**Kick-off memo: teaching robot for hire**

A rental firm supplies universities and training courses with robots for a week at a time. It wants 1,000 mobile robots a year that run ROS, each with mecanum wheels and a six-servo arm. Hirers are beginners: they drive into walls at full speed and lift a robot by whatever stands upright.

**It must carry the firm's own equipment**
- Computer board, 100 × 80 mm, holes at 86 × 58 mm
- Scanning lidar, 76 mm across
- Depth camera, 172 mm wide, two M3 threads 54 mm apart
- Seven-inch touch screen, 172 × 124 mm
- Power from a 12.6 V lithium-ion pack, to suit the firm's chargers

**Targets**
- Base over its outermost fixed points (arm, screen and aerials aside): 340 × 280 mm at most. Height with the arm at rest: 560 mm at most. Mass: 5 kg at most.
- 0.7 m/s on the level; climbs a 1:12 ramp; all four wheels stay on the ground when one front wheel stands on a 15 mm ridge.
- The arm carries 200 g at 300 mm from its shoulder, and picks blocks up to 50 mm wide off the floor 80 mm ahead of the base.
- The lidar sees at least 180° ahead, low enough to find anything 150 mm tall. The depth camera looks out from at least 420 mm above the floor.
- 90 minutes of class use per charge, indoors, up to 35 °C.
- An upward pull of 100 N on the upright that people grab does no damage.
- A technician changes a wheel or the battery within five minutes, with hand keys.

**Money and means**
Works cost should stay under US$700 with computer and sensors, and dedicated tooling under US$30,000 in all. We are a light sheet-metal and electronics shop. We have no welder, and final assembly is bench work with hand tools.

---

**What the brief loads**

At 5 kg the robot weighs 49 N, about 12 N a wheel. A 1:12 ramp asks 49 / 12 = 4.1 N of push, so the drives are easy. The arm is not: 200 g at full stretch loads small servos hard. Hire adds wall hits, lifting by the wrong part, and repairs by people who didn't build it.

**A screwed sheet chassis**

A moulded body nearly 300 mm long could take the whole tooling budget, and a welded frame is ruled out. I use two decks and a belly plate, joined by turned posts. Nearly all the sheet is 2 mm aluminium 5052-H32, laser cut and folded with one inside radius of 2 mm. The three big plates hold about 215 cm³ of metal: 0.58 kg in aluminium, 1.69 kg in steel. Steel would take the estimated 4.43 kg to 5.5 kg, over the limit.

The battery lies lowest, the lidar, computer and motion board between the decks, and the arm and mast on top.

The front wheels stand outside the decks, so a guard no wider than the lower deck's nose would leave them to take every slanting hit. Mine is a folded channel 250 mm wide, 2 mm beyond the wheels on each side and 12 mm ahead of them. Its top lip widens into a foot, screwed under the deck. A flat plate would start to bend at 193 × 30 / 72 = 80 N on its end; with lips of 9 mm it takes 193 × 82 / 72 = 220 N.

**Where the arm and the sensors stand**

To pick off the floor with the gripper upright, the wrist must stand over the block. The two links of 83 mm reach 166 mm. From the middle of the base, a block 80 mm ahead is 242 mm away. With the arm's axis 103 mm ahead of the middle, it is 139 mm away. With the jaws 50 mm open the fingertips lie 184 mm below the wrist, which puts the wrist 44 mm below the shoulder. The links then span √(139² + 44²) = 146 mm.

On the mast the lidar would scan over low obstacles, and on the upper deck the arm's base would block it. It goes on the lower deck's nose, ahead of the first posts. These stand 14° behind square, so it sees 208°.

The camera stands on a 300 mm mast of bought 20 × 40 profile. Its slots take the screen's hinge and the leads.

**Wheels that can steer**

Each wheel is 80 mm across and has nine rollers at 45°. A roller covers 44° of the wheel against a pitch of 40°, so contact passes on without a gap. Eight such rollers would leave one.

The hands are set so that the top rollers form an X. Each wheel then turns the robot on a lever of 110 + 104.5 = 214.5 mm. The other way round it is 5.5 mm, and the robot could hardly turn.

Folded sheet wheels would need 72 angled tabs a robot. Instead, two like halves of glass-filled nylon are screwed face to face. Four small moulds do the job: two hub hands, the roller core and its TPU tread. They make 8,000 halves and 36,000 rollers a year.

A 12 V gear motor gives 205 rpm, or 0.86 m/s. Its rated 0.4 N m on a 40 mm radius gives 40 N over four wheels.

**Four wheels on an uneven floor**

Mecanum drive goes astray when a wheel lifts. On a rigid chassis a 15 mm ridge does that. Four sprung arms would cure it with many more parts. I let the front axle rock as one: a folded carrier holds both motors and turns on a 10 mm steel shaft in two plain bushes. It stops against the deck at 5°, which gives 209 × sin 5° = 18 mm between the front wheels.

The cost is sideways stability, because the base stands on three points until the axle meets its stop. That is to be tested with arm and payload stretched sideways.

**The arm's torque budget**

Five joints use one 15 kg cm bus servo, rated 0.75 N m and stalling at 1.47. Its case differs only in a rear stub, which the three pitch joints need for their idler discs.

- Stretched out, the payload alone gives 0.2 × 9.81 × 0.34 = 0.67 N m at the shoulder. With the arm's own weight it is about 1.42 N m, and about 0.93 at the elbow. Both exceed the rating, and the shoulder is close to stalling.
- In the floor pick, 0.45 kg hangs 0.139 m out and the elbow's 0.08 kg at 0.08 m: about 0.68 N m, 9% under the rating on estimated weights. Only a stronger servo makes that margin sure.

A stronger shoulder servo would cure the first case, but at more cost and with another spare to stock. Limiting the outstretched lift to slow, brief moves isn't enough, so both joints must get a 30 kg cm servo (1.42 / 0.75 × 15 = 28), and their 8 A branch has to be sized again. If the current doubles with the torque, it needs 2.5 + 2 × 5 = 12.5 A at stall, and the converter's heat has to be worked out with it. Rated about 2 × 0.75 = 1.5 N m, it has only 6% in hand at the shoulder, so the steady lift is still to be tested, and its case tried in the cradle.

At the base, the tilting moment would fall on the servo's small shaft. A 45 × 58 × 7 mm ball bearing takes it, and a sliding cross coupling passes torque only. At the pitch joints a folded fork holds the servo's horn on one side and an idler disc on the other.

**A gripper with parallel jaws**

One 6 kg cm servo turns a toothed crank, which drives its partner. Two followers a side keep each finger parallel. Cranks of 32 mm open the jaws to 64 mm; 25 mm cranks would give just 50, with no room round the block.

Holding 200 g between rubber pads at a friction of 0.6 needs 1.96 / (2 × 0.6) = 1.6 N. The rated 0.3 N m gives 0.3 / (2 × 0.032) = 4.7 N at the weakest point, with the jaws nearly shut.

**Power and leads**

A 9.6 Ah pack with a 30 A fuse feeds the motion board, which carries the main switch. The robot draws 16 A with every drive at its rating and 26 A at peak. The servos hang on two 8 A branches: base, shoulder and elbow take 3 × 2.5 = 7.5 A at stall, the rest 6.2 A. The computer has its own converter, so a stalled servo doesn't reset it.

The servo bus runs along the links. It passes each pitch joint on the outside of the bend, and loops at the base and the wrist roll. The motion board's sockets for leads from the upper deck face the open sides of the robot, so they can be plugged with the deck on.

**Building and repairing it**

The lower deck gets its posts, lidar, boards and computer. The front axle and belly plate go under it, and the guard slides on from the front. The upper deck is built aside with stop button, arm and mast, lowered on and held by six M3 screws. Aerials and wheels come last.

A wheel slides off a brass hexagon after one M4 screw. The battery's strap is hook-and-loop, and the pack slides out sideways: it is 96 mm long and the wheels leave 140 mm.

**Check against the brief**

- Base size: met, 312 × 250 mm over guard and wheels, within 340 × 280.
- Height: met, just under 504 mm of 560 with the camera tilted fully down.
- Mass: to be weighed. The estimate is 4.43 kg.
- Firm's equipment and 12.6 V supply: met, with computer holes at 86 × 58 mm, camera screws 54 mm apart, places for the 76 mm lidar and 172 × 124 mm screen, and a three-cell pack.
- Speed and ramp: met at 12 V, 0.86 m/s unloaded with the arm folded, and 40 N against 4.1 N. At 0.7 m/s, 80 × (1 − 0.7 / 0.86) = 15 N is left for drag. Below 12 × 0.7 / 0.86 = 9.8 V the speed is missed, so the usable charge must end above that.
- Ridge: met, 18 mm for 15.
- 200 g at 300 mm: missed as a steady load. The elbow manages it only for moments. At full stretch the shoulder needs 1.42 of its 1.47 N m, which doesn't show even that. Both need the 30 kg cm servo.
- Floor pick and 50 mm blocks: met in reach, with 146 mm of the links' 166 mm and a 64 mm opening. The torque waits for the new shoulder servo.
- Lidar view: met, 208° for 180° with the arm raised, from a head that ends 118 mm above the floor, under the 150 mm. It is blind to the rear.
- Camera height: met, 479 mm at the lowest tilt, over the 420 mm.
- 90 minutes: to be tested. About 106 Wh allows a mean of 71 W; computer, sensors, screen and lights take some 36 W at full load.
- 35 °C: to be tested. I estimate the hottest converter chip at 118 °C in still air of 40 °C, against 125 °C recommended.
- 100 N pull: met on the mast. Two M5 screws share it, and a 60 mm strip of deck over the 144 mm between posts sees 3,600 / 40 = 90 MPa against a yield of 193. A pull on the arm, the camera or the screen is to be tested.
- Wall hits: to be tested, above all a slanting one on the guard's end. There the sum already says missed: the robot brings 4.43 × 0.86² / 2 = 1.6 J, and the end springs back from only 220 N × 0.7 mm / 2 = 0.08 J. It needs rubber buffers, still to be sized. The rear wheels have no guard, and must get one unless they survive the same blow. In the arm's rest pose the gripper reaches about 85 mm ahead of the guard and would take the blow first. The motion board's controller must therefore hold the robot to 0.2 m/s, by a program still to be written, until the arm is folded: base turned 90° to one side, upper arm 75° back from upright, elbow and wrist as at rest. The shut jaws then end 112 mm from the robot's middle, within the wheels' 123 mm, since the robot also drives sideways. Wide open, they stay 10 mm behind the guard's face.
- Five-minute swaps: to be tested.
- Cost and tooling: not costed, which must be done before release. Folded sheet, stock profile, common servos and only four small moulds serve them.

Two more risks remain. The arm has no brakes and sinks when power is cut. A relay on the motion board then closes across each dead servo branch, through 1 Ω, so that the servos' own motors brake the fall. How slowly it sinks is to be tested.

The main switch sits between the decks, where nobody finds it in a hurry. A red stop button therefore stands on the upper deck's rear left corner, away from the arm. Its break contacts disable the wheel drivers and both servo converters directly, whatever the software does. How far the robot then rolls on is to be tested.

**Not yet fit for a beginner's hands**

The model that follows still has 15 kg cm servos at the shoulder and elbow. The missed lift and the guard's weak ends hold up its release. So do the tests of the arm's fall and of the stop, because people could be hurt.

design.py (build123d, millimetres) builds the pieces and their assembly, and ends with product, the parts list, where each made piece names the folder of its shop programs. Part 1 of 4:

FILE: design.py
"""Mecanum ROS robot with a six-servo arm. The front is -x, the robot's left side is -y."""

import math
from contextlib import contextmanager

from build123d import *


# Sheet: every bend has an inside radius of one thickness
T = 2
RELIEF = 2
PITCH = {2: 0.4, 2.5: 0.45, 3: 0.5, 4: 0.7, 5: 0.8}  # ISO metric coarse
CLEAR = {2: 2.2, 2.5: 2.7, 3: 3.4, 4: 4.5, 5: 5.5}
CLINCH_HOLE = {3: 4.2, 4: 5.4}

# Wheels
WHEELBASE = 220
TRACK = 209
WHEEL_D = 80
AXLE_X = WHEELBASE / 2
AXLE_Z = WHEEL_D / 2
ROLLERS = 9
ROLLER_ANGLE = 45
ROLLER_D = 15
ROLLER_END_D = 10
ROLLER_CIRCLE = (WHEEL_D - ROLLER_D) / 2
TREAD_L = 37.4
CORE_L = 38  # its ends stand proud of the tread as thrust faces
CORE_D = 7.6
CORE_BORE = 2.7
CORE_GROOVES = [(6, 10), (12, 16.5)]  # from and to, each side of the middle: the tread fills them and is keyed along the axis
CORE_GROOVE_D = 5.8
CORE_FLANK = 0.1  # the flanks' draft
CORE_FILLET = 0.4
ROLLER_PLAY = 0.3
PIN_D = 2.5
PIN_L = 46.6  # under the head: 4 in each lug
PIN_HEAD = (3.1, 0.8)
PIN_SINK = 3.2  # the head stops on its floor
PIN_MOUTH = 3.1  # lead-in on the lug's inner face
PIN_HOLE = 2.48  # reamed
DRILL_POINT = 118
PIN_CHAMFER = 0.25
PIN_KNURL = 3  # under the head
HUB_H = 18.5  # one half, from the wheel's middle
HUB_EDGE = 1.5
HUB_PARTING = HUB_H - HUB_EDGE
HUB_WAIST_R = 24.3
HUB_RIM_R = 26.4
HUB_RECESS_R = 23.5
HUB_FLOOR_R = 22.3
HUB_FLOOR = 8
HUB_WALL = 2.5
HUB_BOSS_D = 16
HUB_BOSS_H = 11.5
HUB_MOUTH_D = 12
HUB_SPOKE = (15, 50, 1)  # radius, angle, height
HUB_BEAD_W = 1.2  # the ring that joins the spokes' ends
HUB_RIB = (21.6, 2.2, 10)  # inside the rim, one for each roller: radius, width, height
HUB_SCREW_R = 18
HUB_SCREW_ANGLE = 30
HUB_POST_D = 6.4
HUB_SPIGOT_D = 4
HUB_PILOT = 1.85
LUG_TIP = (31.3, 15.2, 4.3)  # centre and radius
LUG_HEEL_Y = 11
LUG_ROOT = (16.5, 19.5)
LUG_FOOT = 10.5  # its underside passes over the next roller
DRAFT = 1
COUPLING_AF = 10
COUPLING_D = 14
COUPLING_L = 22
COUPLING_HEX_L = HUB_BOSS_H - HUB_WALL + 0.5
COUPLING_CHAMFERS = (0.5, 2.2)
COUPLING_BORE_L = 15.5
COUPLING_SCREW_Z = 6
COUPLING_Y = TRACK / 2 - HUB_WALL - COUPLING_L

# 37 mm gear motor: six M3 on a 31 mm circle, 6 mm D shaft
GEARBOX_D = 37
GEARBOX_L = 21
MOTOR_D = 33
MOTOR_L = 24
MOTOR_OFFSET = 7
MOTOR_RING = 31
MOTOR_BOSS = (12, 6)
ENCODER_L = 13
SHAFT_D = 6
SHAFT_L = 21
SHAFT_FLAT = (2.5, 12)  # from the axis, length
MOTOR_SCREWS = [(MOTOR_RING / 2 * math.cos(math.radians(a)), MOTOR_OFFSET + MOTOR_RING / 2 * math.sin(math.radians(a))) for a in (30, 150, 210, 330)]
MOTOR_PLATE_W = 38.5
FRONT_MOTOR_Y = 70
REAR_MOTOR_Y = 73.5

# Decks, belly plate and posts
BELLY_Z = 25
BELLY_POST_L = 51
DECK_POST_L = 62
POST_D = 5
POST_THREAD = 8
POST_DRILL = 10.5
LOWER_Z = BELLY_Z + T + BELLY_POST_L
UPPER_Z = LOWER_Z + T + DECK_POST_L
DECK_FRONT = -145
DECK_REAR = 137
DECK_NOSE = 59  # half widths
DECK_HALF = 76.5
DECK_FLARE = (-55, 23)
DECK_CHAMFER = 5.5
SKIRT_H = 22
BELLY_FRONT = -79
BELLY_REAR = 135
DECK_POSTS = [(x, s * y) for x, y in ((-90, 53), (32, 72), (122, 72)) for s in (1, -1)]
BELLY_POSTS = [(x, s * y) for x, y in ((-72, 50), (85, 67)) for s in (1, -1)] + [(123, 0)]
SIDE_WINDOW = (21, 51.5, 18, 21)  # x, y, length, width
FRONT_WINDOW_X = -53
FRONT_WINDOW_L = 15
LOWER_WINDOW_W = 66
UPPER_WINDOW_W = 36
PLUG_WINDOW = (20, 28)  # under the base servo's sockets
LOWER_SPARE = [(130, 49), (130, -49), (43, -37)]
UPPER_SPARE = [(-138, 53), (-138, -53), (132, 15), (132, -15), (90, 9), (90, -9)]
SPARE_D = 2.7
CLIP_AT = (-71, 22)
CLIP_T = 1.6
CLIP_LOOP = (7, -3)
STRAP_SLOT = (10.5, 41.5, 39, 2.5)  # x, y, length, width

# Front guard
GUARD_X = -162  # 12 ahead of the wheels
GUARD_HALF = 125  # 2 beyond them
GUARD_BOTTOM = 33
GUARD_LIP = 9  # ends 3 ahead of the wheels
GUARD_FOOT = (45, 53, 25.5)  # under the deck: the screws' y, half width, length
GUARD_SCREW_X = -141
GUARD_SLOT_Z = 54
GUARD_SLOT_PITCH = 6.4
GUARD_SLOTS = (68, 46, 2.6)  # long, short, width

# Rocking front axle
PIVOT_Z = 58
PIVOT_D = 9.95  # each end bears on its tower with 46 mm²: 55 MPa at 2 N m
PIVOT_PILOT = (5.02, 4.5, 0.2)  # reamed in the towers and the shaft's ends, for the screws' h8 shoulders: diameter, depth, lead-in
PIVOT_THREAD = 13
PIVOT_DRILL = 16
PIVOT_WASHER = (10, 5.3, 1)  # ISO 7089 M5: it covers the relief under the head
BUSH = (10, 12, 7, 18, 1)  # bore, outside, length, flange, its thickness
CHANNEL_LUG = 11  # round the bush
CHANNEL_HALF = 20
CHANNEL_W = 116
CHANNEL_BEND = 92
CHANNEL_EAR = (52, 69.5, 4.5)  # y, z, radius
CHANNEL_SCREWS = [(-AXLE_X + x, y) for x in (-10, 6) for y in (-53, 53)]
AXLE_PLAY = 0.25  # at each end
CARRIER_HALF = CHANNEL_HALF + BUSH[4] + AXLE_PLAY + T
PIVOT_L = 2 * (CARRIER_HALF - T)
CARRIER_TOWER = (24, 36)  # half width at the shoulders and at the foot
CARRIER_TAB = (63.5, 9, 38)  # y, width, top
ROCK = 5  # degrees each way
SHOULDER_Z = PIVOT_Z + (LOWER_Z - PIVOT_Z - CARRIER_TOWER[0] * math.sin(math.radians(ROCK))) / math.cos(math.radians(ROCK))

# The axle's two shoulder screws
SHOULDER_SCREW_D = 5  # shoulder diameter, h8
SHOULDER_SCREW_L = 6  # shoulder length, +0.25 / 0
SHOULDER_SCREW_M = 4  # thread, major diameter
SHOULDER_SCREW_PITCH = 0.7  # thread pitch
SHOULDER_SCREW_B = 8  # thread length below the shoulder, neck included
SHOULDER_SCREW_NECK = 3  # neck diameter between thread and shoulder
SHOULDER_SCREW_NECKW = 2  # neck length, without thread
SHOULDER_SCREW_RELIEF = 1  # grinding relief under the head, where the shoulder doesn't guide
SHOULDER_SCREW_HEAD = 9  # head diameter
SHOULDER_SCREW_K = 4  # head height
SHOULDER_SCREW_HEX = 2.5  # hexagon socket, across flats
SHOULDER_SCREW_SOCKET = 2  # socket depth

# Boards: 85 x 56 with M2.5 holes at 58 x 49, as on a card-size computer
BOARD = (85, 56, 1.6)
BOARD_R = 3
BOARD_HOLES = [(x, y) for x in (39, -19) for y in (24.5, -24.5)]
MOTION_PORTS = {  # all open sideways; those of the leads from the upper deck face the robot's open sides
    "front right wheel": (-31, -28), "rear right wheel": (-9, -28), "front left wheel": (4, -28), "rear left wheel": (17, -28),
    "inner servos": (42.5, -14.6), "outer servos": (-42.5, 4.1), "light": (42.5, 9.3), "CAN": (42.5, 17.4), "display": (42.5, -16), "stop": (42.5, -1), "computer": (14.1, 28), "USB": (-9.5, 28),
    "lower hub": (3.9, 28), "upper hub": (-42.5, -6.7), "battery": (-42.5, 19), "switch": (-42.5, -17)}
HUB_PORTS = {"outlet": (42.5, -13.7), "barrel": (42.5, 0.7), "power": (38.6, 8), "micro": (42.5, 16.5), "front": (-42.5, -9.5), "rear": (-42.5, 9.5)}
VOICE_PORTS = {"USB": (42.5, -14), "serial": (42.5, 1), "speaker": (42.5, 13), "spare": (-37, -8)}
SINK = (50, 15, 12)  # stuck under the motion board's converters
SINK_AT = (1, -4)  # on the board; it hangs between the hub's tall sockets
SINK_BASE = 2
SINK_FINS = (11, 1.2)  # number, thickness; their channels run the way the robot drives
SINK_PAD_T = 0.5
STACK_AT = (-14.5, 2)
STACK_POSTS = [(STACK_AT[0] + y, STACK_AT[1] - x) for x, y in BOARD_HOLES]
STANDOFF_LOW = 11
STANDOFF_HIGH = 22
VOICE_SPACER = 3
COMPUTER = (100, 80)  # Jetson Nano carrier, holes at 86 x 58
COMPUTER_AT = (27.5, -41)
COMPUTER_HOLES = [(x, y) for x in (4, 90) for y in (17, 75)]
COMPUTER_POSTS = [(COMPUTER_AT[0] + x, COMPUTER_AT[1] + y) for x, y in COMPUTER_HOLES]
MODULE_TOP = BOARD[2] + 8
CARD = (22, 30, 0.8)  # M.2 2230, under the module
CARD_AT = (45, 77.5, BOARD[2] + 2.5)  # its screw, on the carrier's post
CARD_SOCKETS = [(x, -2.5) for x in (7, -7)]  # MHF4
COOLER_AT = (40, 53.5)
COOLER_BASE = 3
COOLER_SCREWS = [(x, y) for x in (-25.5, 25.5) for y in (-15.5, 15.5)]
DISPLAY_AT = (80.5, -59.5)
DISPLAY_WINDOW = (38, 12)
LIGHT_SCREW = (54, 66)  # y, z
LIGHT_LEAD_Y = -10
LIGHT_WINDOW = (12, 8, 2)  # behind the bar; its three-way JST PH plug, 7.8 x 4.5, goes through: width, height, corner
BATTERY = (96, 80, 38)
PAD_T = 2
STRAP = (25, 1.2)
SPEAKER_AT = (92, 57)
SPEAKER = (40, 28, 10)

# The computer's power lead and the motion board's USB lead have angled plugs; the two that face a deck post and the heat sink are drawn
JACK_AT = (7, 6.5)  # on the computer: x, and height over its board
JACK_BORE = (6, 9)  # diameter, depth
BARREL = (5.5, 2.1, 9.5)  # DC plug 5.5 x 2.1: outside, bore, length
BARREL_GRIP = (10, 14)  # diameter, length; plugging takes 23.5 of the 28.5 to the post
BARREL_TAIL = (9, 22, 8, 5)  # from the grip's face, length, diameters
BARREL_LEAN = 45
MICRO_B = (6.85, 1.8, 5.4, 3.5)  # USB Micro-B plug's shell: width, height, length, and how far it goes in
MICRO_SOCKET = (7.5, 2.8, 6, 0.9)  # width, height, depth, and how far it overhangs the board
MICRO_GRIP = (10.6, 7.5, 11, 16)  # width, height, length, and breadth toward its tail; plugging takes 16.4 of the 23.6 to the heat sink
MICRO_TAIL = (8, 20, 6.5, 4.5)  # from the socket's mouth, its end from the plug's axis, diameters

# Lidar
LIDAR_X = -106
LIDAR_BASE = (76, 8)
LIDAR_HEAD = (72, 30)
LIDAR_THREAD = 7
LIDAR_SCREWS = [(x, s * y) for x, y in ((-10, 27), (25, 18)) for s in (1, -1)]

# Mast: 20 x 40 profile with 6 mm slots and M5 cores
MAST_X = 45
MAST = (20, 40, 300)
MAST_CORE_Y = 10
MAST_CORE_D = 4.2
MAST_THREAD = 14
SLOT = (6.2, 1.8, 11, 3.6, 6)  # mouth, lip, inside width, straight depth, depth
MAST_Z = UPPER_Z + T
MAST_TOP = MAST_Z + MAST[2]
CORNER = (28, 20, 3)  # legs, width, wall
CORNER_HOLE = 17
SEAT_X = (-14, 11.5)
SEAT_HALF = 35
SEAT_T = 6.5
SEAT_LIP = 3
SEAT_APRON = (20.5, 12, 8)  # half width, depth, gusset's depth
SEAT_FILLET = 4.5
SEAT_HOLE_Z = -7.5
SEAT_PIN_HOLE = (31, 3.3, 2.5, 3)  # y, z, diameter, depth
SEAT_SINK = 11.2
FOOT_SCREW_Y = 27
FOOT = (57, 63.5, 13)
FOOT_X = 7.5
CAMERA = (40, 172, 30)
CAMERA_PIVOT = (-9, 17.5, 6.5)  # x, z over the seat, barrel radius
CAMERA_LUG_SEAM = 14.5  # between the hinge's barrel and its two lugs
CAMERA_BODY = (8, 14.5)  # its middle from the pivot
CAMERA_LENSES = (40, -13, -40)
CAMERA_TILT = [-15, 7]

# Seven-inch screen
SCREEN_TILT = 42
SCREEN_RANGE = [-25, 30]
SCREEN_HINGE_Z = 393
HINGE_R = 3.5
HINGE_LEAF = 3
HINGE_MAST_HOLE = 13
HINGE_BAR_HOLE = 7
SCREEN = (124, 172)
SCREEN_EDGE = 10.5
SCREEN_HOLE = (4.5, 82)
SCREEN_SOCKET_Y = 36
SCREEN_MOUTH = (14.5, -9)  # x, z: it faces away from the board, so that a moulded plug clears the bar
BAR_W = 12.5

# Aerials: SMA
AERIAL_AT = (112, 26)
AERIAL_HOLE = 6.5
AERIAL_KNEE = 30
AERIAL_L = 83
AERIAL_D = 9
AERIAL_LEAN = 67
AERIAL_NECK = 6  # from the base's shoulder up to the knee
AERIAL_TONGUE = (6, 4)  # the base's, in the whip's fork: width, thickness
AERIAL_BUTT = 4  # how far the whip reaches past the knee

# Stop button
STOP_AT = (120, -50)
STOP_HOLE = 16.2
STOP_HEAD = (30, 12)  # diameter, height
STOP_COLLAR = (20, 10)
STOP_BARREL = (16, 14)  # thread, and how far it reaches under the deck's top
STOP_TAIL = (14, 26)  # the contacts, likewise
STOP_NUT = (19, 3)  # across flats, height

# Bus servo, about its output axis and the middle of its case
SERVO_X = (-11.5, 33.5)
SERVO_W = 24
SERVO_SEAT = 13.5
SERVO_COVER = 15.5
SERVO_SCREWS = [(x, y) for x in (-8.5, 30.5) for y in (9, -9)]
SERVO_THREAD = 7
SERVO_SOCKET_X = 13
SERVO_CHAMFER = 0.8
SERVO_RECESS = (7, 3, 0.5, -9.5)  # in the case's end: width, height, depth, z
SPLINE_D = 5.9  # 25 teeth
SPLINE_TOP = 18
HORN_D = 20
HORN_Z = (17, 20.5)
HORN_WEB = 0.8
HORN_R = 7.5
HORN_CENTRE = 6.5
HORN_CHAMFER = 0.5
IDLER_STUB = (5, 20.2)  # the idler floats on it, 0.4 each way
IDLER_SINK = 1

# Arm base
ARM_X = -103
RING_D = 82
RING_BORE = 54
ARM_POST = 26
ARM_POSTS = [(x, y) for x in (-ARM_POST, ARM_POST) for y in (-ARM_POST, ARM_POST)]
ARM_FOOT_L = 5
ARM_POST_L = 35
BEARING = (45, 58, 7)  # 6809
RING_SPACER = (5, 3.2, BEARING[2] - 0.2)  # short, so that the screws spring the lower ring onto the bearing
COLLAR = (62, 57.99, 3.5)  # under the upper ring: outside, M7 bore for the bearing, depth
LEAD_IN = 0.5
EDGE_BREAK = 0.3  # on turned rims that a hand meets
BASE_Z = UPPER_Z + T + ARM_FOOT_L
RING_Z = BASE_Z + T + ARM_POST_L
BEARING_Z = RING_Z + T
BASE_SLOT = (25, 56, 5)  # radius, angle, width
KEEPER = (49, 3)
KEEPER_SCREW_R = 20.25
KEEPER_THREAD = (6, 8)  # tapped, drilled
TABLE_D = 56
TABLE_H = 11.5
TABLE_SHOULDER = 48.5
TABLE_SPIGOT = 45.01  # m5
TABLE_BORE = 8
TABLE_POCKET = (36, 5.7)
TABLE_SPARE = (25.8, -59)  # two holes in the rim: radius, angle
TABLE_TOP = BEARING_Z + TABLE_H

# Oldham coupling in the turntable's pocket: the servo gives torque only, with 0.7 of float upward and sideways
DRIVE_PLATE = (34, 3)
SLIDER_T = 5
SLIDER_RELIEF = 5.5  # round the horn's screw heads
DOG_D = 4  # ISO 2338 m6
DOG_R = 12.5
DOG_HOLE = 3.98  # reamed
DOG_SLOT = 4.03
DOG_FLOAT = 1
DRIVE_DOG_L = 8
TABLE_DOG_L = 10
DRIVE_DOGS = [(s * DOG_R, 0) for s in (1, -1)]
TABLE_DOGS = [(0, s * DOG_R) for s in (1, -1)]

# Arm links: x along the link, y to the robot's left, z to the link's back
SHOULDER_AXIS_Z = 228
LINK = 83
SHOULDER_ANGLE = 30  # back from upright
ELBOW_ANGLE = 72  # forward
WRIST_ANGLE = 93  # forward
FORK_W = 22
JOINT_PLAY = 0.3  # of a servo between the cheeks of its cradle, and of its horn and idler between those of the fork
FORK_HALF = HORN_Z[1] + JOINT_PLAY / 2 + T
CRADLE_HALF = SERVO_SEAT + JOINT_PLAY / 2 + T
FORK_SLOT = (7, 34.5, 4.5, 4.5)  # from, to, offset, width
CRADLE_X = (-15.5, 38)
CRADLE_BACK = 17.5
CRADLE_END = -9
CRADLE_EDGE = 8.5
FORK_L = LINK - CRADLE_X[1]
FLANGE_HOLE = 6
TIE_X = 52
TIE_Z = 9
TIE_ROOM = 2.6
CROSS = (28, 12.5, 2.8)  # length, span, width
HOUSING_FRONT = 76.5
HOUSING_HALF = 15.5
HOUSING_SIDE = -3.3
HOUSING_CHIN = -34
ROLL_Z = 2
ROLL_X = HOUSING_FRONT - T - SERVO_SEAT
ROLL_FACE = ROLL_X + HORN_Z[1]
EYE_X = 35
EYE_FOOT = 75
EYE_W = 32
EYE_Z = 49
EYE_TOP = 65
EYE_SCREWS = [(x, y) for x in (45.5, 69) for y in (5.4, -5.4)]
EYE_POSTS = [(13, -12), (-13, 12)]
EYE_POST_L = 10

# Gripper
ANGLE_W = 21
ANGLE_Z = (-10, 13)
ANGLE_END = 97.5
PALM_SCREW = (92.5, 6.5)
PALM_OUTLINE = [(87.5, -9.5), (87.5, 9.5), (99, 15), (101, 26.5), (121, 26.5), (124, 13), (134.5, 9), (134.5, -9), (126, -24), (121, -32), (101, -32), (97, -19)]
MODULE = 1.5
TEETH = 17
BACKLASH = 0.1
SECTOR = 7  # tooth gaps
TOOTH_OFFSET = 0.25  # of a pitch
BUSH_BORE = 3.05
CRANK_X = 111
CRANK_Y = MODULE * TEETH / 2
CRANK_L = 32
CRANK_W = 8
CRANK_BORE = 5
FOLLOWER_X = 129.7
FOLLOWER_Y = 4.8
FOLLOWER_W = 7
PIVOT_HOLE = 3.05  # a close fit: each hole locates one pivot
LINK_EYE = 4.5  # reamed
LINK_JOURNAL = 4.47
GRIP_ANGLE = 63  # of the cranks, from shut
FINGER_T = 6
FINGER_PIN = (FOLLOWER_X - CRANK_X, FOLLOWER_Y - CRANK_Y)
FINGER_PAD = (31, 53)
GRIP_PAD = (20, 1)  # rubber: length, thickness
GRIP_TOE = 0.3  # degrees: the pads lie flat once the pivots' play is taken up
FINGER_HOLE = (47, 2)
LINK_SPACER = 2.5
LOW_SPACER = FINGER_T - T - LINK_SPACER
LINK_PLAY = 0.1
LINK_BUSH_L = T + 2 * LINK_PLAY
GRIP_SERVO = (40.4, 20, 10, 26.7)  # length, width, above and below the ears' underside
GRIP_SERVO_AXIS = 10.1
GRIP_EAR_T = 2.5
GRIP_EARS = [(GRIP_SERVO[0] / 2 - GRIP_SERVO_AXIS + x, y) for x in (-24.75, 24.75) for y in (-5, 5)]
GRIP_POST_L = 10
GRIP_SERVO_Z = -GRIP_POST_L - GRIP_EAR_T
GRIP_SPLINE_TOP = 15.1  # over the ears' underside
GRIP_HORN_HOLE = HORN_D + 2  # in the plate: the horn runs clear at any height
CRANK_Z = GRIP_SERVO_Z + GRIP_SPLINE_TOP + HORN_Z[1] - SPLINE_TOP  # the cranks' underside; posts, servo and horn set it within 0.6
CRANK_FLANGE = CRANK_Z - LINK_PLAY - T
KNUCKLE_PLAY = CRANK_Z - LINK_SPACER - T  # 0.6 under and over the crank: the followers alone hold the finger's height
KNUCKLE_BUSH_L = T + 2 * KNUCKLE_PLAY
GRIP_POSTS = [(CRANK_X - y, x - CRANK_Y) for x, y in GRIP_EARS]

ON = (Align.CENTER, Align.CENTER, Align.MIN)
UNDER = (Align.CENTER, Align.CENTER, Align.MAX)
X, Y, Z = Vector(1, 0, 0), Vector(0, 1, 0), Vector(0, 0, 1)
SIDES = (1, -1)


# Shared features

def polar(radius, angle):
    return radius * math.cos(math.radians(angle)), radius * math.sin(math.radians(angle))


def horn_holes(start=0):
    return [polar(HORN_R, start + 90 * k) for k in range(4)]


def both_sides(y):
    """Sketch planes (x, z) at -y and y."""
    return Plane.XZ.offset(y), Plane.XZ.offset(-y)


def outline(points, radius=0):
    with BuildSketch() as shape:
        with BuildLine():
            Polyline(*points, close=True)
        make_face()
        if radius:
            fillet(shape.vertices(), radius)
    return shape.sketch


def mirrored(points):
    """A closed outline from its half at +y."""
    return points + [(x, -y) for x, y in reversed(points)]


def holes(diameter, points):
    with BuildSketch() as shape:
        with Locations(*points):
            Circle(diameter / 2)
    return shape.sketch


def panel(x0, x1, y0, y1, radius=0, rounded=None):
    """A rectangle; rounded names the side whose two corners take the radius, else all four do."""
    with BuildSketch() as shape:
        with Locations(((x0 + x1) / 2, (y0 + y1) / 2)):
            Rectangle(x1 - x0, y1 - y0)
        if radius:
            fillet(shape.vertices().group_by(Axis((0, 0, 0), rounded))[-1] if rounded else shape.vertices(), radius)
    return shape.sketch


def bend(corner, first, second, length):
    """The quarter bend between two legs that leave its outer corner in those directions."""
    with BuildPart() as part:
        with BuildSketch(Plane(Vector(corner) + (first + second) * 2 * T, x_dir=-first, z_dir=first.cross(second))):
            Circle(2 * T)
            Circle(T, mode=Mode.SUBTRACT)
            Rectangle(2 * T, 2 * T, align=Align.MIN, mode=Mode.INTERSECT)
        extrude(amount=length / 2, both=True)
    return part.part


def cross_slot(x, y):
    length, span, width = CROSS
    with BuildSketch() as shape:
        with Locations((x, y)):
            SlotOverall(length, width)
            SlotOverall(span, width, rotation=90)
        fillet(shape.vertices().sort_by_distance((x, y, 0))[:4], 3)
    return shape.sketch


# Chassis

def deck_plan(front, rear, half, corner):
    return outline(mirrored([(front, DECK_NOSE - corner), (front + corner, DECK_NOSE), (DECK_FLARE[0], DECK_NOSE), (DECK_FLARE[1], half), (rear, half)]))


def deck_windows(front_width):
    x, y, length, width = SIDE_WINDOW
    with BuildSketch() as shape:
        with Locations((x, y), (x, -y)):
            RectangleRounded(length, width, 2.5)
        with Locations((FRONT_WINDOW_X, 0)):
            RectangleRounded(FRONT_WINDOW_L, front_width, 2.5)
    return shape.sketch


def motor_plate(x, bottom):
    """The upright that carries a gear motor, about the axle."""
    with BuildSketch() as shape:
        add(panel(x - MOTOR_PLATE_W / 2, x + MOTOR_PLATE_W / 2, bottom, AXLE_Z - BELLY_Z + MOTOR_OFFSET + MOTOR_PLATE_W / 2, 15, Y))
        with Locations((x, AXLE_Z - BELLY_Z)):
            Circle(MOTOR_BOSS[0] / 2 + 0.15, mode=Mode.SUBTRACT)
            add(holes(CLEAR[3], MOTOR_SCREWS), mode=Mode.SUBTRACT)
    return shape.sketch


def make_lower_deck():
    with BuildPart() as deck:
        with BuildSketch():
            add(deck_plan(DECK_FRONT, DECK_REAR - 2 * T, DECK_HALF, DECK_CHAMFER))
            add(deck_windows(LOWER_WINDOW_W), mode=Mode.SUBTRACT)
            screws = [(x, s * y) for x, y in ((GUARD_SCREW_X, GUARD_FOOT[0]), CLIP_AT) for s in SIDES] + [(LIDAR_X + x, y) for x, y in LIDAR_SCREWS]
            add(holes(CLEAR[3], DECK_POSTS + BELLY_POSTS + CHANNEL_SCREWS + screws), mode=Mode.SUBTRACT)
            add(holes(CLEAR[2.5], STACK_POSTS + COMPUTER_POSTS), mode=Mode.SUBTRACT)
            add(holes(SPARE_D, LOWER_SPARE), mode=Mode.SUBTRACT)
        extrude(amount=T)
        add(bend((DECK_REAR, 0, T), -X, -Z, 2 * DECK_HALF))
        with BuildSketch(Plane.YZ.offset(DECK_REAR - T)):
            add(panel(-DECK_HALF, DECK_HALF, T - SKIRT_H, -T, 3, -Y))
            add(holes(CLINCH_HOLE[3], [(s * LIGHT_SCREW[0], LIGHT_SCREW[1] - LOWER_Z) for s in SIDES]), mode=Mode.SUBTRACT)
            with Locations((LIGHT_LEAD_Y, LIGHT_SCREW[1] - LOWER_Z)):
                RectangleRounded(*LIGHT_WINDOW, mode=Mode.SUBTRACT)
        extrude(amount=T)
    return deck.part


def make_upper_deck():
    with BuildPart() as deck:
        with BuildSketch() as plan:
            add(deck_plan(DECK_FRONT, DECK_REAR, DECK_HALF, DECK_CHAMFER))
            fillet(plan.vertices().group_by(Axis.X)[-1], 2)
            add(deck_windows(UPPER_WINDOW_W), mode=Mode.SUBTRACT)
            with Locations(DISPLAY_AT):
                RectangleRounded(*DISPLAY_WINDOW, 0.5, mode=Mode.SUBTRACT)
            with Locations((ARM_X + SERVO_SOCKET_X, 0)):
                RectangleRounded(*PLUG_WINDOW, 2.5, mode=Mode.SUBTRACT)
            add(holes(CLEAR[3], DECK_POSTS + [(ARM_X + x, y) for x, y in ARM_POSTS]), mode=Mode.SUBTRACT)
            add(holes(CLEAR[2.5], STACK_POSTS), mode=Mode.SUBTRACT)
            add(holes(CLEAR[5], [(MAST_X, s * MAST_CORE_Y) for s in SIDES]), mode=Mode.SUBTRACT)
            add(holes(CLINCH_HOLE[4], [(MAST_X, s * (MAST[1] / 2 + CORNER_HOLE)) for s in SIDES]), mode=Mode.SUBTRACT)
            add(holes(AERIAL_HOLE, [(AERIAL_AT[0], s * AERIAL_AT[1]) for s in SIDES]), mode=Mode.SUBTRACT)
            add(holes(STOP_HOLE, [STOP_AT]), mode=Mode.SUBTRACT)
            add(holes(SPARE_D, UPPER_SPARE), mode=Mode.SUBTRACT)
        extrude(amount=T)
    return deck.part


def make_belly_plate():
    half = REAR_MOTOR_Y + T
    with BuildPart() as belly:
        with BuildSketch():
            add(deck_plan(BELLY_FRONT, BELLY_REAR, half, 2))
            with Locations(*[(AXLE_X, s * half) for s in SIDES]):  # reliefs beside the motor flanges
                Rectangle(MOTOR_PLATE_W + 2 * RELIEF, 2 * (2 * T + 1), mode=Mode.SUBTRACT)
            add(panel(AXLE_X - MOTOR_PLATE_W / 2, AXLE_X + MOTOR_PLATE_W / 2, 2 * T - half, half - 2 * T))
            with Locations(*[(STRAP_SLOT[0], s * STRAP_SLOT[1]) for s in SIDES]):
                SlotOverall(*STRAP_SLOT[2:], mode=Mode.SUBTRACT)
            add(holes(CLEAR[3], BELLY_POSTS), mode=Mode.SUBTRACT)
        extrude(amount=T)
        for s in SIDES:
            add(bend((AXLE_X, s * half, 0), -s * Y, Z, MOTOR_PLATE_W))
        with BuildSketch(*both_sides(half - T / 2)):
            add(motor_plate(AXLE_X, 2 * T))
        extrude(amount=T / 2, both=True)
    return belly.part


def make_guard():
    """Origin: its front face, at the floor. A channel whose top lip widens into a foot, screwed under the deck."""
    screw_y, foot_half, foot_l = GUARD_FOOT
    with BuildPart() as guard:
        with BuildSketch(Plane.YZ):
            add(panel(-GUARD_HALF, GUARD_HALF, GUARD_BOTTOM + 2 * T, LOWER_Z - 2 * T))
            for k in range(-2, 3):
                with Locations((0, GUARD_SLOT_Z + k * GUARD_SLOT_PITCH)):
                    SlotOverall(GUARD_SLOTS[k % 2], GUARD_SLOTS[2], mode=Mode.SUBTRACT)
        extrude(amount=T)
        for z, inward in ((LOWER_Z, -1), (GUARD_BOTTOM, 1)):
            add(bend((0, 0, z), X, inward * Z, 2 * GUARD_HALF))
            with BuildSketch(Plane.XY.offset(z)):
                add(panel(2 * T, GUARD_LIP, -GUARD_HALF, GUARD_HALF, 3, X))
                if z == LOWER_Z:
                    add(panel(2 * T, foot_l, -foot_half, foot_half, 3, X))
                    add(holes(CLINCH_HOLE[3], [(GUARD_SCREW_X - GUARD_X, s * screw_y) for s in SIDES]), mode=Mode.SUBTRACT)
            extrude(amount=inward * T)
    return guard.part


def make_axle_channel():
    """Origin: on the deck's underside, over the front axle."""
    flat, pivot = CHANNEL_HALF - 2 * T, PIVOT_Z - LOWER_Z
    ear_y, ear_z, ear_r = CHANNEL_EAR
    with BuildPart() as channel:
        with BuildSketch():
            add(panel(-flat, flat, -CHANNEL_W / 2, CHANNEL_W / 2, 2))
            add(holes(CLINCH_HOLE[3], [(x + AXLE_X, y) for x, y in CHANNEL_SCREWS]), mode=Mode.SUBTRACT)
            add(holes(7, [(LIDAR_X + AXLE_X + x, y) for x, y in LIDAR_SCREWS[:2]]), mode=Mode.SUBTRACT)  # room for the lidar's screw heads
        extrude(amount=-T)
        for s in SIDES:
            add(bend((s * CHANNEL_HALF, 0, 0), -s * X, -Z, CHANNEL_BEND))
        with BuildSketch(*[Plane.YZ.offset(s * (CHANNEL_HALF - T / 2)) for s in SIDES]):
            with Locations((0, ear_z - LOWER_Z)):
                SlotCenterToCenter(2 * ear_y, 2 * ear_r)
            add(panel(-CHANNEL_LUG, CHANNEL_LUG, pivot - CHANNEL_LUG, -2 * T, CHANNEL_LUG - 1, -Y))
            add(holes(BUSH[1], [(0, pivot)]), mode=Mode.SUBTRACT)
            add(holes(CLEAR[3], [(s * ear_y, ear_z - LOWER_Z) for s in SIDES]), mode=Mode.SUBTRACT)
        extrude(amount=T / 2, both=True)
    return channel.part


def make_axle_carrier():
    """Origin: its underside, under the front axle. The towers' shoulders stop against the deck."""
    flat, half = CARRIER_HALF - 2 * T, FRONT_MOTOR_Y + T
    shoulder, foot = CARRIER_TOWER
    tab_y, tab_w, tab_top = CARRIER_TAB
    with BuildPart() as carrier:
        with BuildSketch():
            add(panel(-flat, flat, 2 * T - half, half - 2 * T))
        extrude(amount=T)
        for s in SIDES:
            add(bend((0, s * half, 0), -s * Y, Z, 2 * flat))
            add(bend((s * CARRIER_HALF, 0, 0), -s * X, Z, 2 * (half - 2 * T)))
        with BuildSketch(*both_sides(half - T / 2)):
            add(motor_plate(0, 2 * T))
        extrude(amount=T / 2, both=True)
        with BuildSketch(*[Plane.YZ.offset(s * (CARRIER_HALF - T / 2)) for s in SIDES]):
            add(panel(2 * T - half, half - 2 * T, 2 * T, 2 * T + 1))
            add(outline([(-foot, 2 * T), (foot, 2 * T), (shoulder, 16), (shoulder, SHOULDER_Z - BELLY_Z), (-shoulder, SHOULDER_Z - BELLY_Z), (-shoulder, 16)]))
            for s in SIDES:
                add(panel(s * tab_y - tab_w / 2, s * tab_y + tab_w / 2, 2 * T, tab_top - BELLY_Z, 2, Y))
            add(holes(CLEAR[2.5], [(s * tab_y, tab_top - BELLY_Z - 3.5) for s in SIDES]), mode=Mode.SUBTRACT)
            add(holes(PIVOT_PILOT[0], [(0, PIVOT_Z - BELLY_Z)]), mode=Mode.SUBTRACT)
        extrude(amount=T / 2, both=True)
    return carrier.part


def tapped_rod(diameter, length, thread, depth, drilled):
    with BuildPart() as rod:
        Cylinder(diameter / 2, length, align=ON)
        chamfer(rod.edges().filter_by(GeomType.CIRCLE), 0.3)
        for end in (Plane(Z * length), Plane((0, 0, 0), z_dir=-Z)):
            with Locations(end):
                Cylinder(thread / 2, depth, align=UNDER, mode=Mode.SUBTRACT)
                Cylinder((thread - PITCH[thread]) / 2, drilled, align=UNDER, mode=Mode.SUBTRACT)
    return rod.part


def make_deck_post():
    return tapped_rod(POST_D, DECK_POST_L, 3, POST_THREAD, POST_DRILL)


def make_belly_post():
    return tapped_rod(POST_D, BELLY_POST_L, 3, POST_THREAD, POST_DRILL)


def make_axle_shaft():
    pilot, depth, lead = PIVOT_PILOT
    with BuildPart() as shaft:
        add(tapped_rod(PIVOT_D, PIVOT_L, SHOULDER_SCREW_M, PIVOT_THREAD, PIVOT_DRILL))
        with Locations(Plane(Z * PIVOT_L), Plane((0, 0, 0), z_dir=-Z)):
            CounterSinkHole(pilot / 2, pilot / 2 + lead, depth, counter_sink_angle=90)
    return shaft.part


# Wheels

def roller_place(hand):
    """The first roller in its wheel: z is the roller's axis."""
    return Pos(ROLLER_CIRCLE, 0, 0) * Rot(-hand * ROLLER_ANGLE, 0, 0)


def hub_lug():
    x, y, r = LUG_TIP
    with BuildPart() as lug:
        with BuildSketch(Plane.XY.offset(HUB_PARTING)) as plan:
            with BuildLine():
                heel, back = (x + 0.6, LUG_HEEL_Y - 0.05), (x, y + r)
                Polyline(back, (LUG_ROOT[0], back[1]), (HUB_FLOOR_R, heel[1]), (x, y - r))
                ThreePointArc((x, y - r), (x + r, y), back)
            make_face()
        face = plan.sketch
        extrude(amount=HUB_EDGE, taper=20)
        extrude(face, amount=-HUB_PARTING, taper=DRAFT)
        split(bisect_by=Plane(roller_place(1) * Pos(0, 0, CORE_L / 2 + ROLLER_PLAY)), keep=Keep.TOP)
        split(bisect_by=Plane.XY.offset(LUG_FOOT), keep=Keep.TOP)
    return lug.part


def hub_recess():
    """The room in the outer face, with the boss, the three spokes, their bead and the rim's ribs standing in it."""
    radius, angle, height = HUB_SPOKE
    rib_r, rib_w, rib_h = HUB_RIB
    with BuildPart() as room:
        with Locations((0, 0, HUB_FLOOR)):
            Cone(HUB_FLOOR_R, HUB_RECESS_R, HUB_H - HUB_FLOOR, align=ON)
            Cone(HUB_BOSS_D / 2, HUB_BOSS_D / 2 - 0.4, HUB_BOSS_H - HUB_FLOOR, align=ON, mode=Mode.SUBTRACT)
        with BuildSketch(Plane.XY.offset(HUB_FLOOR)):
            for k in range(3):
                add(outline([polar(7, 120 * k - angle / 2), *[polar(radius, 120 * k + n * angle / 4) for n in range(-2, 3)], polar(7, 120 * k + angle / 2)]))
        extrude(amount=height, taper=5, mode=Mode.SUBTRACT)
        with BuildSketch(Plane.XZ):
            with Locations((radius, HUB_FLOOR)):
                Trapezoid(HUB_BEAD_W, height, 85, align=(Align.CENTER, Align.MIN))
        revolve(axis=Axis.Z, mode=Mode.SUBTRACT)
        with BuildSketch(Plane.XY.offset(HUB_FLOOR)):
            with PolarLocations(HUB_RECESS_R, ROLLERS):
                Rectangle(2 * (HUB_RECESS_R - rib_r), rib_w)
        extrude(amount=rib_h, taper=2 * DRAFT, mode=Mode.SUBTRACT)
    return room.part


def hub_sockets():
    """The coupling's hexagon socket with its mouth, and the holes for the screws."""
    with BuildPart() as room:
        with BuildSketch(Plane.XY.offset(HUB_WALL)):
            RegularPolygon(COUPLING_AF / 2 + 0.1, 6, major_radius=False)
        extrude(amount=HUB_BOSS_H - HUB_WALL)
        with Locations((0, 0, HUB_BOSS_H)):
            Cone(HUB_MOUTH_D / 2, HUB_MOUTH_D / 2 + 0.2, 2, align=UNDER)
        Cylinder(CLEAR[4] / 2, HUB_WALL, align=ON)
        with PolarLocations(HUB_SCREW_R, 3, HUB_SCREW_ANGLE):
            Cone(1.15, 1.25, HUB_FLOOR, align=ON)
        with Locations((0, 0, -1)), PolarLocations(HUB_SCREW_R, 3, -HUB_SCREW_ANGLE):
            Cone(HUB_PILOT / 2, HUB_PILOT / 2 + 0.09, HUB_FLOOR + 1, align=ON)
    return room.part


def hub_moulding(hand):
    """Half a wheel as it leaves the mould; two like halves are screwed face to face."""
    web = HUB_FLOOR - HUB_WALL
    with BuildPart() as hub:
        with BuildSketch(Plane.XZ):
            add(outline([(0, 0), (HUB_BOSS_D / 2 - 0.2, 0), (HUB_BOSS_D / 2, web), (HUB_FLOOR_R - 0.2, web), (HUB_FLOOR_R, 0), (HUB_WAIST_R, 0), (HUB_RIM_R, HUB_PARTING), (HUB_RIM_R - 0.5, HUB_H), (0, HUB_H)]))
        revolve(axis=Axis.Z)
        lug = hub_lug()
        with PolarLocations(0, ROLLERS):
            add(lug)
        with PolarLocations(HUB_SCREW_R, 6, HUB_SCREW_ANGLE):
            Cone(HUB_POST_D / 2, HUB_POST_D / 2 + 0.1, web, align=ON)
        with PolarLocations(HUB_SCREW_R, 3, -HUB_SCREW_ANGLE):
            Cone(HUB_SPIGOT_D / 2 - 0.1, HUB_SPIGOT_D / 2, 1, align=UNDER)
        with PolarLocations(HUB_SCREW_R, 3, HUB_SCREW_ANGLE):
            Cone(HUB_SPIGOT_D / 2 + 0.1, HUB_SPIGOT_D / 2, 1.2, align=ON, mode=Mode.SUBTRACT)
        add(hub_recess(), mode=Mode.SUBTRACT)
        add(hub_sockets(), mode=Mode.SUBTRACT)
        if hand < 0:
            mirror(about=Plane.XZ, mode=Mode.REPLACE)
    return hub.part


def sink_cone(small, large):
    """The height of a drill's point between two diameters."""
    return (large - small) / 2 / math.tan(math.radians(DRILL_POINT / 2))


def pin_hole():
    """Through one lug, about the roller's axis."""
    face, floor, r, mouth, sink = CORE_L / 2 + ROLLER_PLAY, PIN_L / 2, PIN_HOLE / 2, PIN_MOUTH / 2, PIN_SINK / 2
    with BuildPart() as hole:
        with BuildSketch(Plane.XZ):
            add(outline([(0, face - 0.1), (mouth + 0.1, face - 0.1), (r, face + mouth - r), (r, floor), (sink, floor + sink_cone(PIN_HOLE, PIN_SINK)), (sink, floor + 7), (0, floor + 7)]))
        revolve(axis=Axis.Z)
    return hole.part


def hub_half(hand):
    hole = pin_hole()
    with BuildPart() as hub:
        add(hub_moulding(hand))
        with PolarLocations(0, ROLLERS), Locations(roller_place(hand)):
            add(hole, mode=Mode.SUBTRACT)
    return hub.part


def make_right_hand_hub():
    return hub_half(1)


def make_left_hand_hub():
    return hub_half(-1)


def core_profile(bore):
    lean = CORE_L / 2 * math.tan(math.radians(0.6))
    inside = [(bore / 2 + lean, CORE_L / 2), (bore / 2, 0), (bore / 2 + lean, -CORE_L / 2)] if bore else [(0, CORE_L / 2), (0, -CORE_L / 2)]
    root, mouth = CORE_GROOVE_D / 2, CORE_D / 2 + CORE_FILLET
    with BuildSketch() as profile:
        add(outline([(CORE_D / 2 - lean, -CORE_L / 2), (CORE_D / 2, 0), (CORE_D / 2 - lean, CORE_L / 2), *inside]))
        for start, end in CORE_GROOVES:
            groove = outline([(mouth, start), (mouth, end), (root, end - CORE_FLANK), (root, start + CORE_FLANK)], CORE_FILLET)
            add(groove, mode=Mode.SUBTRACT)
            mirror(groove, about=Plane.XZ, mode=Mode.SUBTRACT)
    return profile.sketch


def make_roller_core():
    with BuildPart() as core:
        with BuildSketch(Plane.XZ):
            add(core_profile(CORE_BORE))
        revolve(axis=Axis.Z)
    return core.part


def make_roller_tread():
    with BuildPart() as tread:
        with BuildSketch(Plane.XZ):
            with BuildLine():
                low, high = (ROLLER_END_D / 2, -TREAD_L / 2), (ROLLER_END_D / 2, TREAD_L / 2)
                ThreePointArc(low, (ROLLER_D / 2, 0), high)
                Polyline(high, (0, high[1]), (0, low[1]), low)
            make_face()
            add(core_profile(0), mode=Mode.SUBTRACT)
        revolve(axis=Axis.Z)
    return tread.part


def pin_profile():
    """Radius and height, from the tip to the head."""
    r, (head, height) = PIN_D / 2, PIN_HEAD
    return [(0, 0), (r - PIN_CHAMFER, 0), (r, PIN_CHAMFER), (r, PIN_L), (head / 2, PIN_L + sink_cone(PIN_D, head)), (head / 2, PIN_L + height), (0, PIN_L + height)]


def make_roller_pin():
    with BuildPart() as pin:
        with BuildSketch(Plane.XZ):
            add(outline(pin_profile()))
        revolve(axis=Axis.Z)
    return pin.part


def make_coupling():
    with BuildPart() as coupling:
        Cylinder(COUPLING_D / 2, COUPLING_L, align=ON)
        for end, size in zip(coupling.edges().filter_by(GeomType.CIRCLE).sort_by(Axis.Z), COUPLING_CHAMFERS):
            chamfer(end, size)
        with BuildSketch(Plane.XY.offset(COUPLING_L)):
            Circle(COUPLING_D)
            RegularPolygon(COUPLING_AF / 2, 6, major_radius=False, mode=Mode.SUBTRACT)
        extrude(amount=-COUPLING_HEX_L, mode=Mode.SUBTRACT)
        Cylinder(SHAFT_D / 2, COUPLING_BORE_L, align=ON, mode=Mode.SUBTRACT)
        with Locations((0, 0, COUPLING_BORE_L)):
            Cone(SHAFT_D / 2 - 0.1, 0, (SHAFT_D / 2 - 0.1) / math.tan(math.radians(70)), align=ON, mode=Mode.SUBTRACT)
        Cylinder(2, COUPLING_L, align=ON, mode=Mode.SUBTRACT)
        with Locations(Plane(Z * COUPLING_SCREW_Z, z_dir=Y)):
            Cylinder(1.5, COUPLING_AF, align=ON, mode=Mode.SUBTRACT)
    return coupling.part


# Mast

def mast_section():
    mouth, lip, inside, straight, depth = SLOT
    w, h = MAST[0] / 2, MAST[1] / 2
    slot = outline(mirrored([(1, mouth / 2), (-lip, mouth / 2), (-lip, inside / 2), (-straight, inside / 2), (-depth, inside / 2 + straight - depth)]))
    with BuildSketch() as section:
        RectangleRounded(*MAST[:2], 1.5)
        with Locations(*[Location((s * w, y), 90 - 90 * s) for s in SIDES for y in (MAST_CORE_Y, -MAST_CORE_Y)], *[Location((0, s * h), 90 * s) for s in SIDES]):
            add(slot, mode=Mode.SUBTRACT)
        add(outline(mirrored([(lip - w, 2.7), (-6, 2.7), (-2.7, 6), (2.7, 6), (6, 2.7), (w - lip, 2.7)])), mode=Mode.SUBTRACT)
        add(holes(MAST_CORE_D, [(0, s * MAST_CORE_Y) for s in SIDES]), mode=Mode.SUBTRACT)
    return section.sketch


def make_mast():
    with BuildPart() as mast:
        extrude(mast_section(), amount=MAST[2])
        with Locations(*[(0, s * MAST_CORE_Y, z) for s in SIDES for z in (0, MAST[2])]):
            Cylinder(2.5, 2 * MAST_THREAD, mode=Mode.SUBTRACT)
    return mast.part


def seat_outline():
    """Seen along x."""
    half, depth, gusset = SEAT_APRON
    side = [(half, -depth), (half, -gusset), (SEAT_HALF, 0), (SEAT_HALF, SEAT_T + SEAT_LIP)]
    with BuildSketch() as shape:
        add(outline(side + [(-y, z) for y, z in reversed(side)]))
        fillet(shape.vertices().group_by(Axis.Y)[1], SEAT_FILLET)
    return shape.sketch


def make_camera_seat():
    with BuildPart() as seat:
        with BuildSketch(Plane.YZ.offset(SEAT_X[0])):
            add(seat_outline())
            add(holes(3, [(s * MAST_CORE_Y, SEAT_HOLE_Z) for s in SIDES]), mode=Mode.SUBTRACT)
        extrude(amount=SEAT_X[1] - SEAT_X[0])
        with Locations((-MAST[0] / 2, 0, 0)):
            Box(2 * MAST[0], 2 * SEAT_HALF, SEAT_APRON[1], align=(Align.MIN, Align.CENTER, Align.MAX), mode=Mode.SUBTRACT)
        with Locations((0, 0, SEAT_T)):
            Box(2 * MAST[0], 2 * (SEAT_HALF - SEAT_LIP), SEAT_LIP, align=ON, mode=Mode.SUBTRACT)
        with BuildSketch(Plane.YZ.offset(SEAT_X[0])):
            add(holes(SEAT_PIN_HOLE[2], [(s * SEAT_PIN_HOLE[0], SEAT_PIN_HOLE[1]) for s in SIDES]))
        extrude(amount=SEAT_PIN_HOLE[3], mode=Mode.SUBTRACT)
        with Locations(*[(0, s * MAST_CORE_Y, SEAT_T) for s in SIDES]):
            CounterSinkHole(CLEAR[5] / 2, SEAT_SINK / 2 + 0.1, depth=SEAT_T, counter_sink_angle=90)
        with Locations(*[(0, s * FOOT_SCREW_Y, SEAT_T) for s in SIDES]):
            Hole(CLEAR[3] / 2, depth=SEAT_T)
    return seat.part


def make_screen_bar():
    with BuildPart() as bar:
        with BuildSketch():
            add(panel(0, BAR_W, -SCREEN[1] / 2, SCREEN[1] / 2, 4))
            with Locations(*[(BAR_W, s * SCREEN_SOCKET_Y) for s in SIDES]):
                RectangleRounded(11, 17, 1, mode=Mode.SUBTRACT)
            add(holes(CLINCH_HOLE[3], [(HINGE_BAR_HOLE, s * MAST_CORE_Y) for s in SIDES]), mode=Mode.SUBTRACT)
            add(holes(CLEAR[3], [(SCREEN_HOLE[0], s * SCREEN_HOLE[1]) for s in SIDES]), mode=Mode.SUBTRACT)
        extrude(amount=T)
    return bar.part

# Circuit boards

def bare_board():
    with BuildPart() as board:
        with BuildSketch():
            RectangleRounded(*BOARD[:2], BOARD_R)
            add(holes(CLEAR[2.5], BOARD_HOLES), mode=Mode.SUBTRACT)
        extrude(amount=BOARD[2])
    return board.part


def make_motion_board():
    return bare_board()


def make_hub_board():
    return bare_board()


def make_voice_board():
    return bare_board()


# Arm

def make_base_plate():
    radius, angle, width = BASE_SLOT
    with BuildPart() as plate:
        with BuildSketch():
            Circle(RING_D / 2)
            add(holes(CLEAR[3], ARM_POSTS), mode=Mode.SUBTRACT)
            add(holes(CLEAR[2], SERVO_SCREWS), mode=Mode.SUBTRACT)
            add(outline(mirrored([(SERVO_SOCKET_X - 5, 8.8), (SERVO_SCREWS[2][0] - 3.4, 8.8), (SERVO_SCREWS[2][0] - 3.4, 5.5), (SERVO_X[1] + 0.5, 5.5)]), 0.8), mode=Mode.SUBTRACT)  # for the servo's back cover and sockets
            for s in SIDES:
                with BuildLine(mode=Mode.PRIVATE) as arc:
                    CenterArc((0, 0), radius, s * 90 - angle / 2, angle)
                SlotArc(arc.edges()[0], width, mode=Mode.SUBTRACT)
        extrude(amount=T)
    return plate.part


def make_bearing_ring():
    with BuildPart() as ring:
        with BuildSketch():
            Circle(RING_D / 2)
            Circle(RING_BORE / 2, mode=Mode.SUBTRACT)
            add(holes(CLEAR[3], ARM_POSTS), mode=Mode.SUBTRACT)
        extrude(amount=T)
    return ring.part


def seat_profiles():
    """Radius and height of the bearing seat's outside and inside, from the collar's end; z = 0 lies on the bearing."""
    outside, bore, depth = COLLAR[0] / 2, COLLAR[1] / 2, COLLAR[2]
    rim = [(RING_D / 2 - EDGE_BREAK, 0), (RING_D / 2, EDGE_BREAK), (RING_D / 2, T - EDGE_BREAK), (RING_D / 2 - EDGE_BREAK, T)]
    return [(outside, -depth), (outside, 0), *rim], [(bore + LEAD_IN, -depth), (bore, LEAD_IN - depth), (bore, 0), (RING_BORE / 2, 0), (RING_BORE / 2, T)]


def make_bearing_seat():
    outside, inside = seat_profiles()
    with BuildPart() as seat:
        with BuildSketch(Plane.XZ):
            add(outline(outside + inside[::-1]))
        revolve(axis=Axis.Z)
        extrude(holes(CLEAR[3], ARM_POSTS), amount=T, mode=Mode.SUBTRACT)
    return seat.part


def make_ring_spacer():
    return make_sleeve(*RING_SPACER)


def keeper_screws():
    return [polar(KEEPER_SCREW_R, 45 + 90 * k) for k in range(4)]


def make_bearing_keeper():
    with BuildPart() as keeper:
        with BuildSketch():
            Circle(KEEPER[0] / 2)
            Circle(TABLE_POCKET[0] / 2, mode=Mode.SUBTRACT)
            add(holes(CLEAR[2], keeper_screws()), mode=Mode.SUBTRACT)
        extrude(amount=KEEPER[1])
    return keeper.part


def make_drive_plate():
    with BuildPart() as plate:
        with BuildSketch():
            Circle(DRIVE_PLATE[0] / 2)
            Circle(HORN_CENTRE / 2, mode=Mode.SUBTRACT)
            add(holes(CLEAR[2], horn_holes(45)), mode=Mode.SUBTRACT)
            add(holes(DOG_HOLE, DRIVE_DOGS), mode=Mode.SUBTRACT)
        extrude(amount=DRIVE_PLATE[1])
    return plate.part


def make_slider():
    with BuildPart() as slider:
        with BuildSketch():
            Circle(DRIVE_PLATE[0] / 2)
            add(holes(SLIDER_RELIEF, horn_holes(45)), mode=Mode.SUBTRACT)
            with PolarLocations(DOG_R - DOG_FLOAT + 5, 4):
                SlotCenterToCenter(10, DOG_SLOT, mode=Mode.SUBTRACT)
        extrude(amount=SLIDER_T)
    return slider.part


def table_profile():
    """Radius and height of the turntable's outside, from the spigot's end."""
    spigot, shoulder, rim, under = TABLE_SPIGOT / 2, TABLE_SHOULDER / 2, TABLE_D / 2, TABLE_H - T
    return [(spigot - LEAD_IN, 0), (spigot, LEAD_IN), (spigot, BEARING[2]), (shoulder, BEARING[2]), (shoulder, under), (rim, under), (rim, TABLE_H - EDGE_BREAK), (rim - EDGE_BREAK, TABLE_H)]


def table_spares():
    return [polar(TABLE_SPARE[0], TABLE_SPARE[1] + 180 * k) for k in range(2)]


def make_turntable():
    pocket, floor = TABLE_POCKET[0] / 2, TABLE_POCKET[1]
    with BuildPart() as table:
        with BuildSketch(Plane.XZ):
            add(outline([*table_profile(), (TABLE_BORE / 2, TABLE_H), (TABLE_BORE / 2, floor), (pocket, floor), (pocket, LEAD_IN), (pocket + LEAD_IN, 0)]))
        revolve(axis=Axis.Z)
        with BuildSketch(Plane.XY.offset(TABLE_H)):
            add(holes(2, horn_holes(45)))
            add(holes(DOG_HOLE, TABLE_DOGS))
        extrude(amount=floor - TABLE_H, mode=Mode.SUBTRACT)
        with BuildSketch(Plane.XY.offset(TABLE_H)):
            add(holes(CLEAR[2], table_spares()))
        extrude(amount=-T, mode=Mode.SUBTRACT)
        with Locations(*keeper_screws()):
            Cylinder(1, KEEPER_THREAD[0], align=ON, mode=Mode.SUBTRACT)
            Cylinder(1 - PITCH[2] / 2, KEEPER_THREAD[1], align=ON, mode=Mode.SUBTRACT)
    return table.part


def fork(length, slotted):
    """A U whose base lies on z = 0; its cheeks hold a servo's horn and idler at z = length."""
    with BuildPart() as part:
        with BuildSketch():
            Rectangle(FORK_W, 2 * (FORK_HALF - 2 * T))
            Circle(FLANGE_HOLE / 2, mode=Mode.SUBTRACT)
            add(holes(CLEAR[2], horn_holes(45)), mode=Mode.SUBTRACT)
        extrude(amount=T)
        for s in SIDES:
            add(bend((0, s * FORK_HALF, 0), -s * Y, Z, FORK_W))
        with BuildSketch(*both_sides(FORK_HALF - T / 2)):
            add(panel(-FORK_W / 2, FORK_W / 2, 2 * T, length))
            with Locations((0, length)):
                Circle(FORK_W / 2)
                Circle(HORN_CENTRE / 2, mode=Mode.SUBTRACT)
                add(holes(CLEAR[2], horn_holes()), mode=Mode.SUBTRACT)
            if slotted:
                start, end, offset, width = FORK_SLOT
                with Locations(*[(s * offset, (start + end) / 2) for s in SIDES]):
                    SlotOverall(end - start, width, rotation=90, mode=Mode.SUBTRACT)
        extrude(amount=T / 2, both=True)
    return part.part


def make_shoulder_fork():
    return fork(SHOULDER_AXIS_Z - TABLE_TOP, False)


def make_link_fork():
    return fork(FORK_L, True)


def end_flange(half, screw_hole):
    """Folded down from a link's back, about the link's axis."""
    with BuildSketch() as shape:
        add(panel(-half, half, CRADLE_END, CRADLE_BACK - 2 * T, 3, -Y))
        Circle(FLANGE_HOLE / 2, mode=Mode.SUBTRACT)
        if screw_hole:
            add(holes(screw_hole, horn_holes(45)), mode=Mode.SUBTRACT)
    return shape.sketch


def make_servo_cradle():
    half = CRADLE_HALF
    x0, x1, middle = CRADLE_X[0] + 2 * T, CRADLE_X[1] - 2 * T, sum(CRADLE_X) / 2
    with BuildPart() as cradle:
        with BuildSketch(Plane.XY.offset(CRADLE_BACK)):
            add(panel(x0, x1, 2 * T - half, half - 2 * T))
            add(cross_slot(middle, 0), mode=Mode.SUBTRACT)
            with Locations((middle, 0)), GridLocations(15.5, 11, 2, 2):
                Circle(CLEAR[2.5] / 2, mode=Mode.SUBTRACT)
        extrude(amount=-T)
        for s, x, hole in ((1, CRADLE_X[0], 0), (-1, CRADLE_X[1], 2)):
            add(bend((x, 0, CRADLE_BACK), s * X, -Z, 2 * (half - 2 * T)))
            add(bend((middle, s * half, CRADLE_BACK), -s * Y, -Z, x1 - x0))
            with BuildSketch(Plane.YZ.offset(x)):
                add(end_flange(half - 2 * T, hole))
            extrude(amount=s * T)
        with BuildSketch(*both_sides(half - T / 2)):
            add(panel(x0, x1, CRADLE_EDGE, CRADLE_BACK - 2 * T))
            add(panel(x0, x0 + 6, CRADLE_EDGE - 2.5, CRADLE_EDGE + 1, 2.5, -Y))
            add(panel(x1 - 6.5, x1, CRADLE_EDGE - 2.5, CRADLE_EDGE + 1, 2.5, -Y))
            add(holes(CLEAR[2], SERVO_SCREWS[::2]), mode=Mode.SUBTRACT)
        extrude(amount=T / 2, both=True)
    return cradle.part


def make_wrist_housing():
    x0, x1, flat, top = CRADLE_X[1] + 2 * T, HOUSING_FRONT - 2 * T, HOUSING_HALF - 2 * T, CRADLE_BACK - 2 * T
    middle = (x0 + x1) / 2
    with BuildPart() as housing:
        with BuildSketch(Plane.XY.offset(CRADLE_BACK)):
            add(panel(x0, x1, -flat, flat))
            add(holes(2, EYE_SCREWS), mode=Mode.SUBTRACT)
        extrude(amount=-T)
        add(bend((CRADLE_X[1], 0, CRADLE_BACK), X, -Z, 2 * flat))
        with BuildSketch(Plane.YZ.offset(CRADLE_X[1])):
            add(end_flange(flat, CLEAR[2]))
        extrude(amount=T)
        add(bend((HOUSING_FRONT, 0, CRADLE_BACK), -X, -Z, 2 * flat))
        with BuildSketch(Plane.YZ.offset(HOUSING_FRONT)):
            add(panel(-flat, flat, 0, top))
            add(panel(-HOUSING_HALF, HOUSING_HALF, HOUSING_CHIN, top - 1.5, 2))
            add(panel(-8, 8, ROLL_Z - 27, ROLL_Z + 6, 4), mode=Mode.SUBTRACT)  # for the servo's gear cover
            add(holes(CLEAR[2], [(y, ROLL_Z - x) for x, y in SERVO_SCREWS]), mode=Mode.SUBTRACT)
        extrude(amount=-T)
        for s in SIDES:
            add(bend((middle, s * HOUSING_HALF, CRADLE_BACK), -s * Y, -Z, x1 - x0 - 8))
        with BuildSketch(*both_sides(HOUSING_HALF - T / 2)):
            add(panel(x0 + 4, x1 - 4, 0, top))
            add(panel(x0 - 1, x1 + 1, HOUSING_SIDE, top - 1, 3, -Y))
            add(cross_slot(middle, 5), mode=Mode.SUBTRACT)
        extrude(amount=T / 2, both=True)
    return housing.part


def make_camera_bracket():
    half = EYE_W / 2
    with BuildPart() as bracket:
        with BuildSketch(Plane.XY.offset(CRADLE_BACK)):
            add(panel(EYE_X + 2 * T, EYE_FOOT, -half, half, 3, X))
            add(holes(CLEAR[2], EYE_SCREWS), mode=Mode.SUBTRACT)
        extrude(amount=T)
        add(bend((EYE_X, 0, CRADLE_BACK), X, Z, EYE_W))
        with BuildSketch(Plane.YZ.offset(EYE_X)):
            add(panel(-half, half, CRADLE_BACK + 2 * T, EYE_TOP, 3, Y))
            with Locations((0, EYE_Z)):
                SlotOverall(20, 12, mode=Mode.SUBTRACT)
                add(holes(CLEAR[2], EYE_POSTS), mode=Mode.SUBTRACT)
        extrude(amount=T)
    return bracket.part
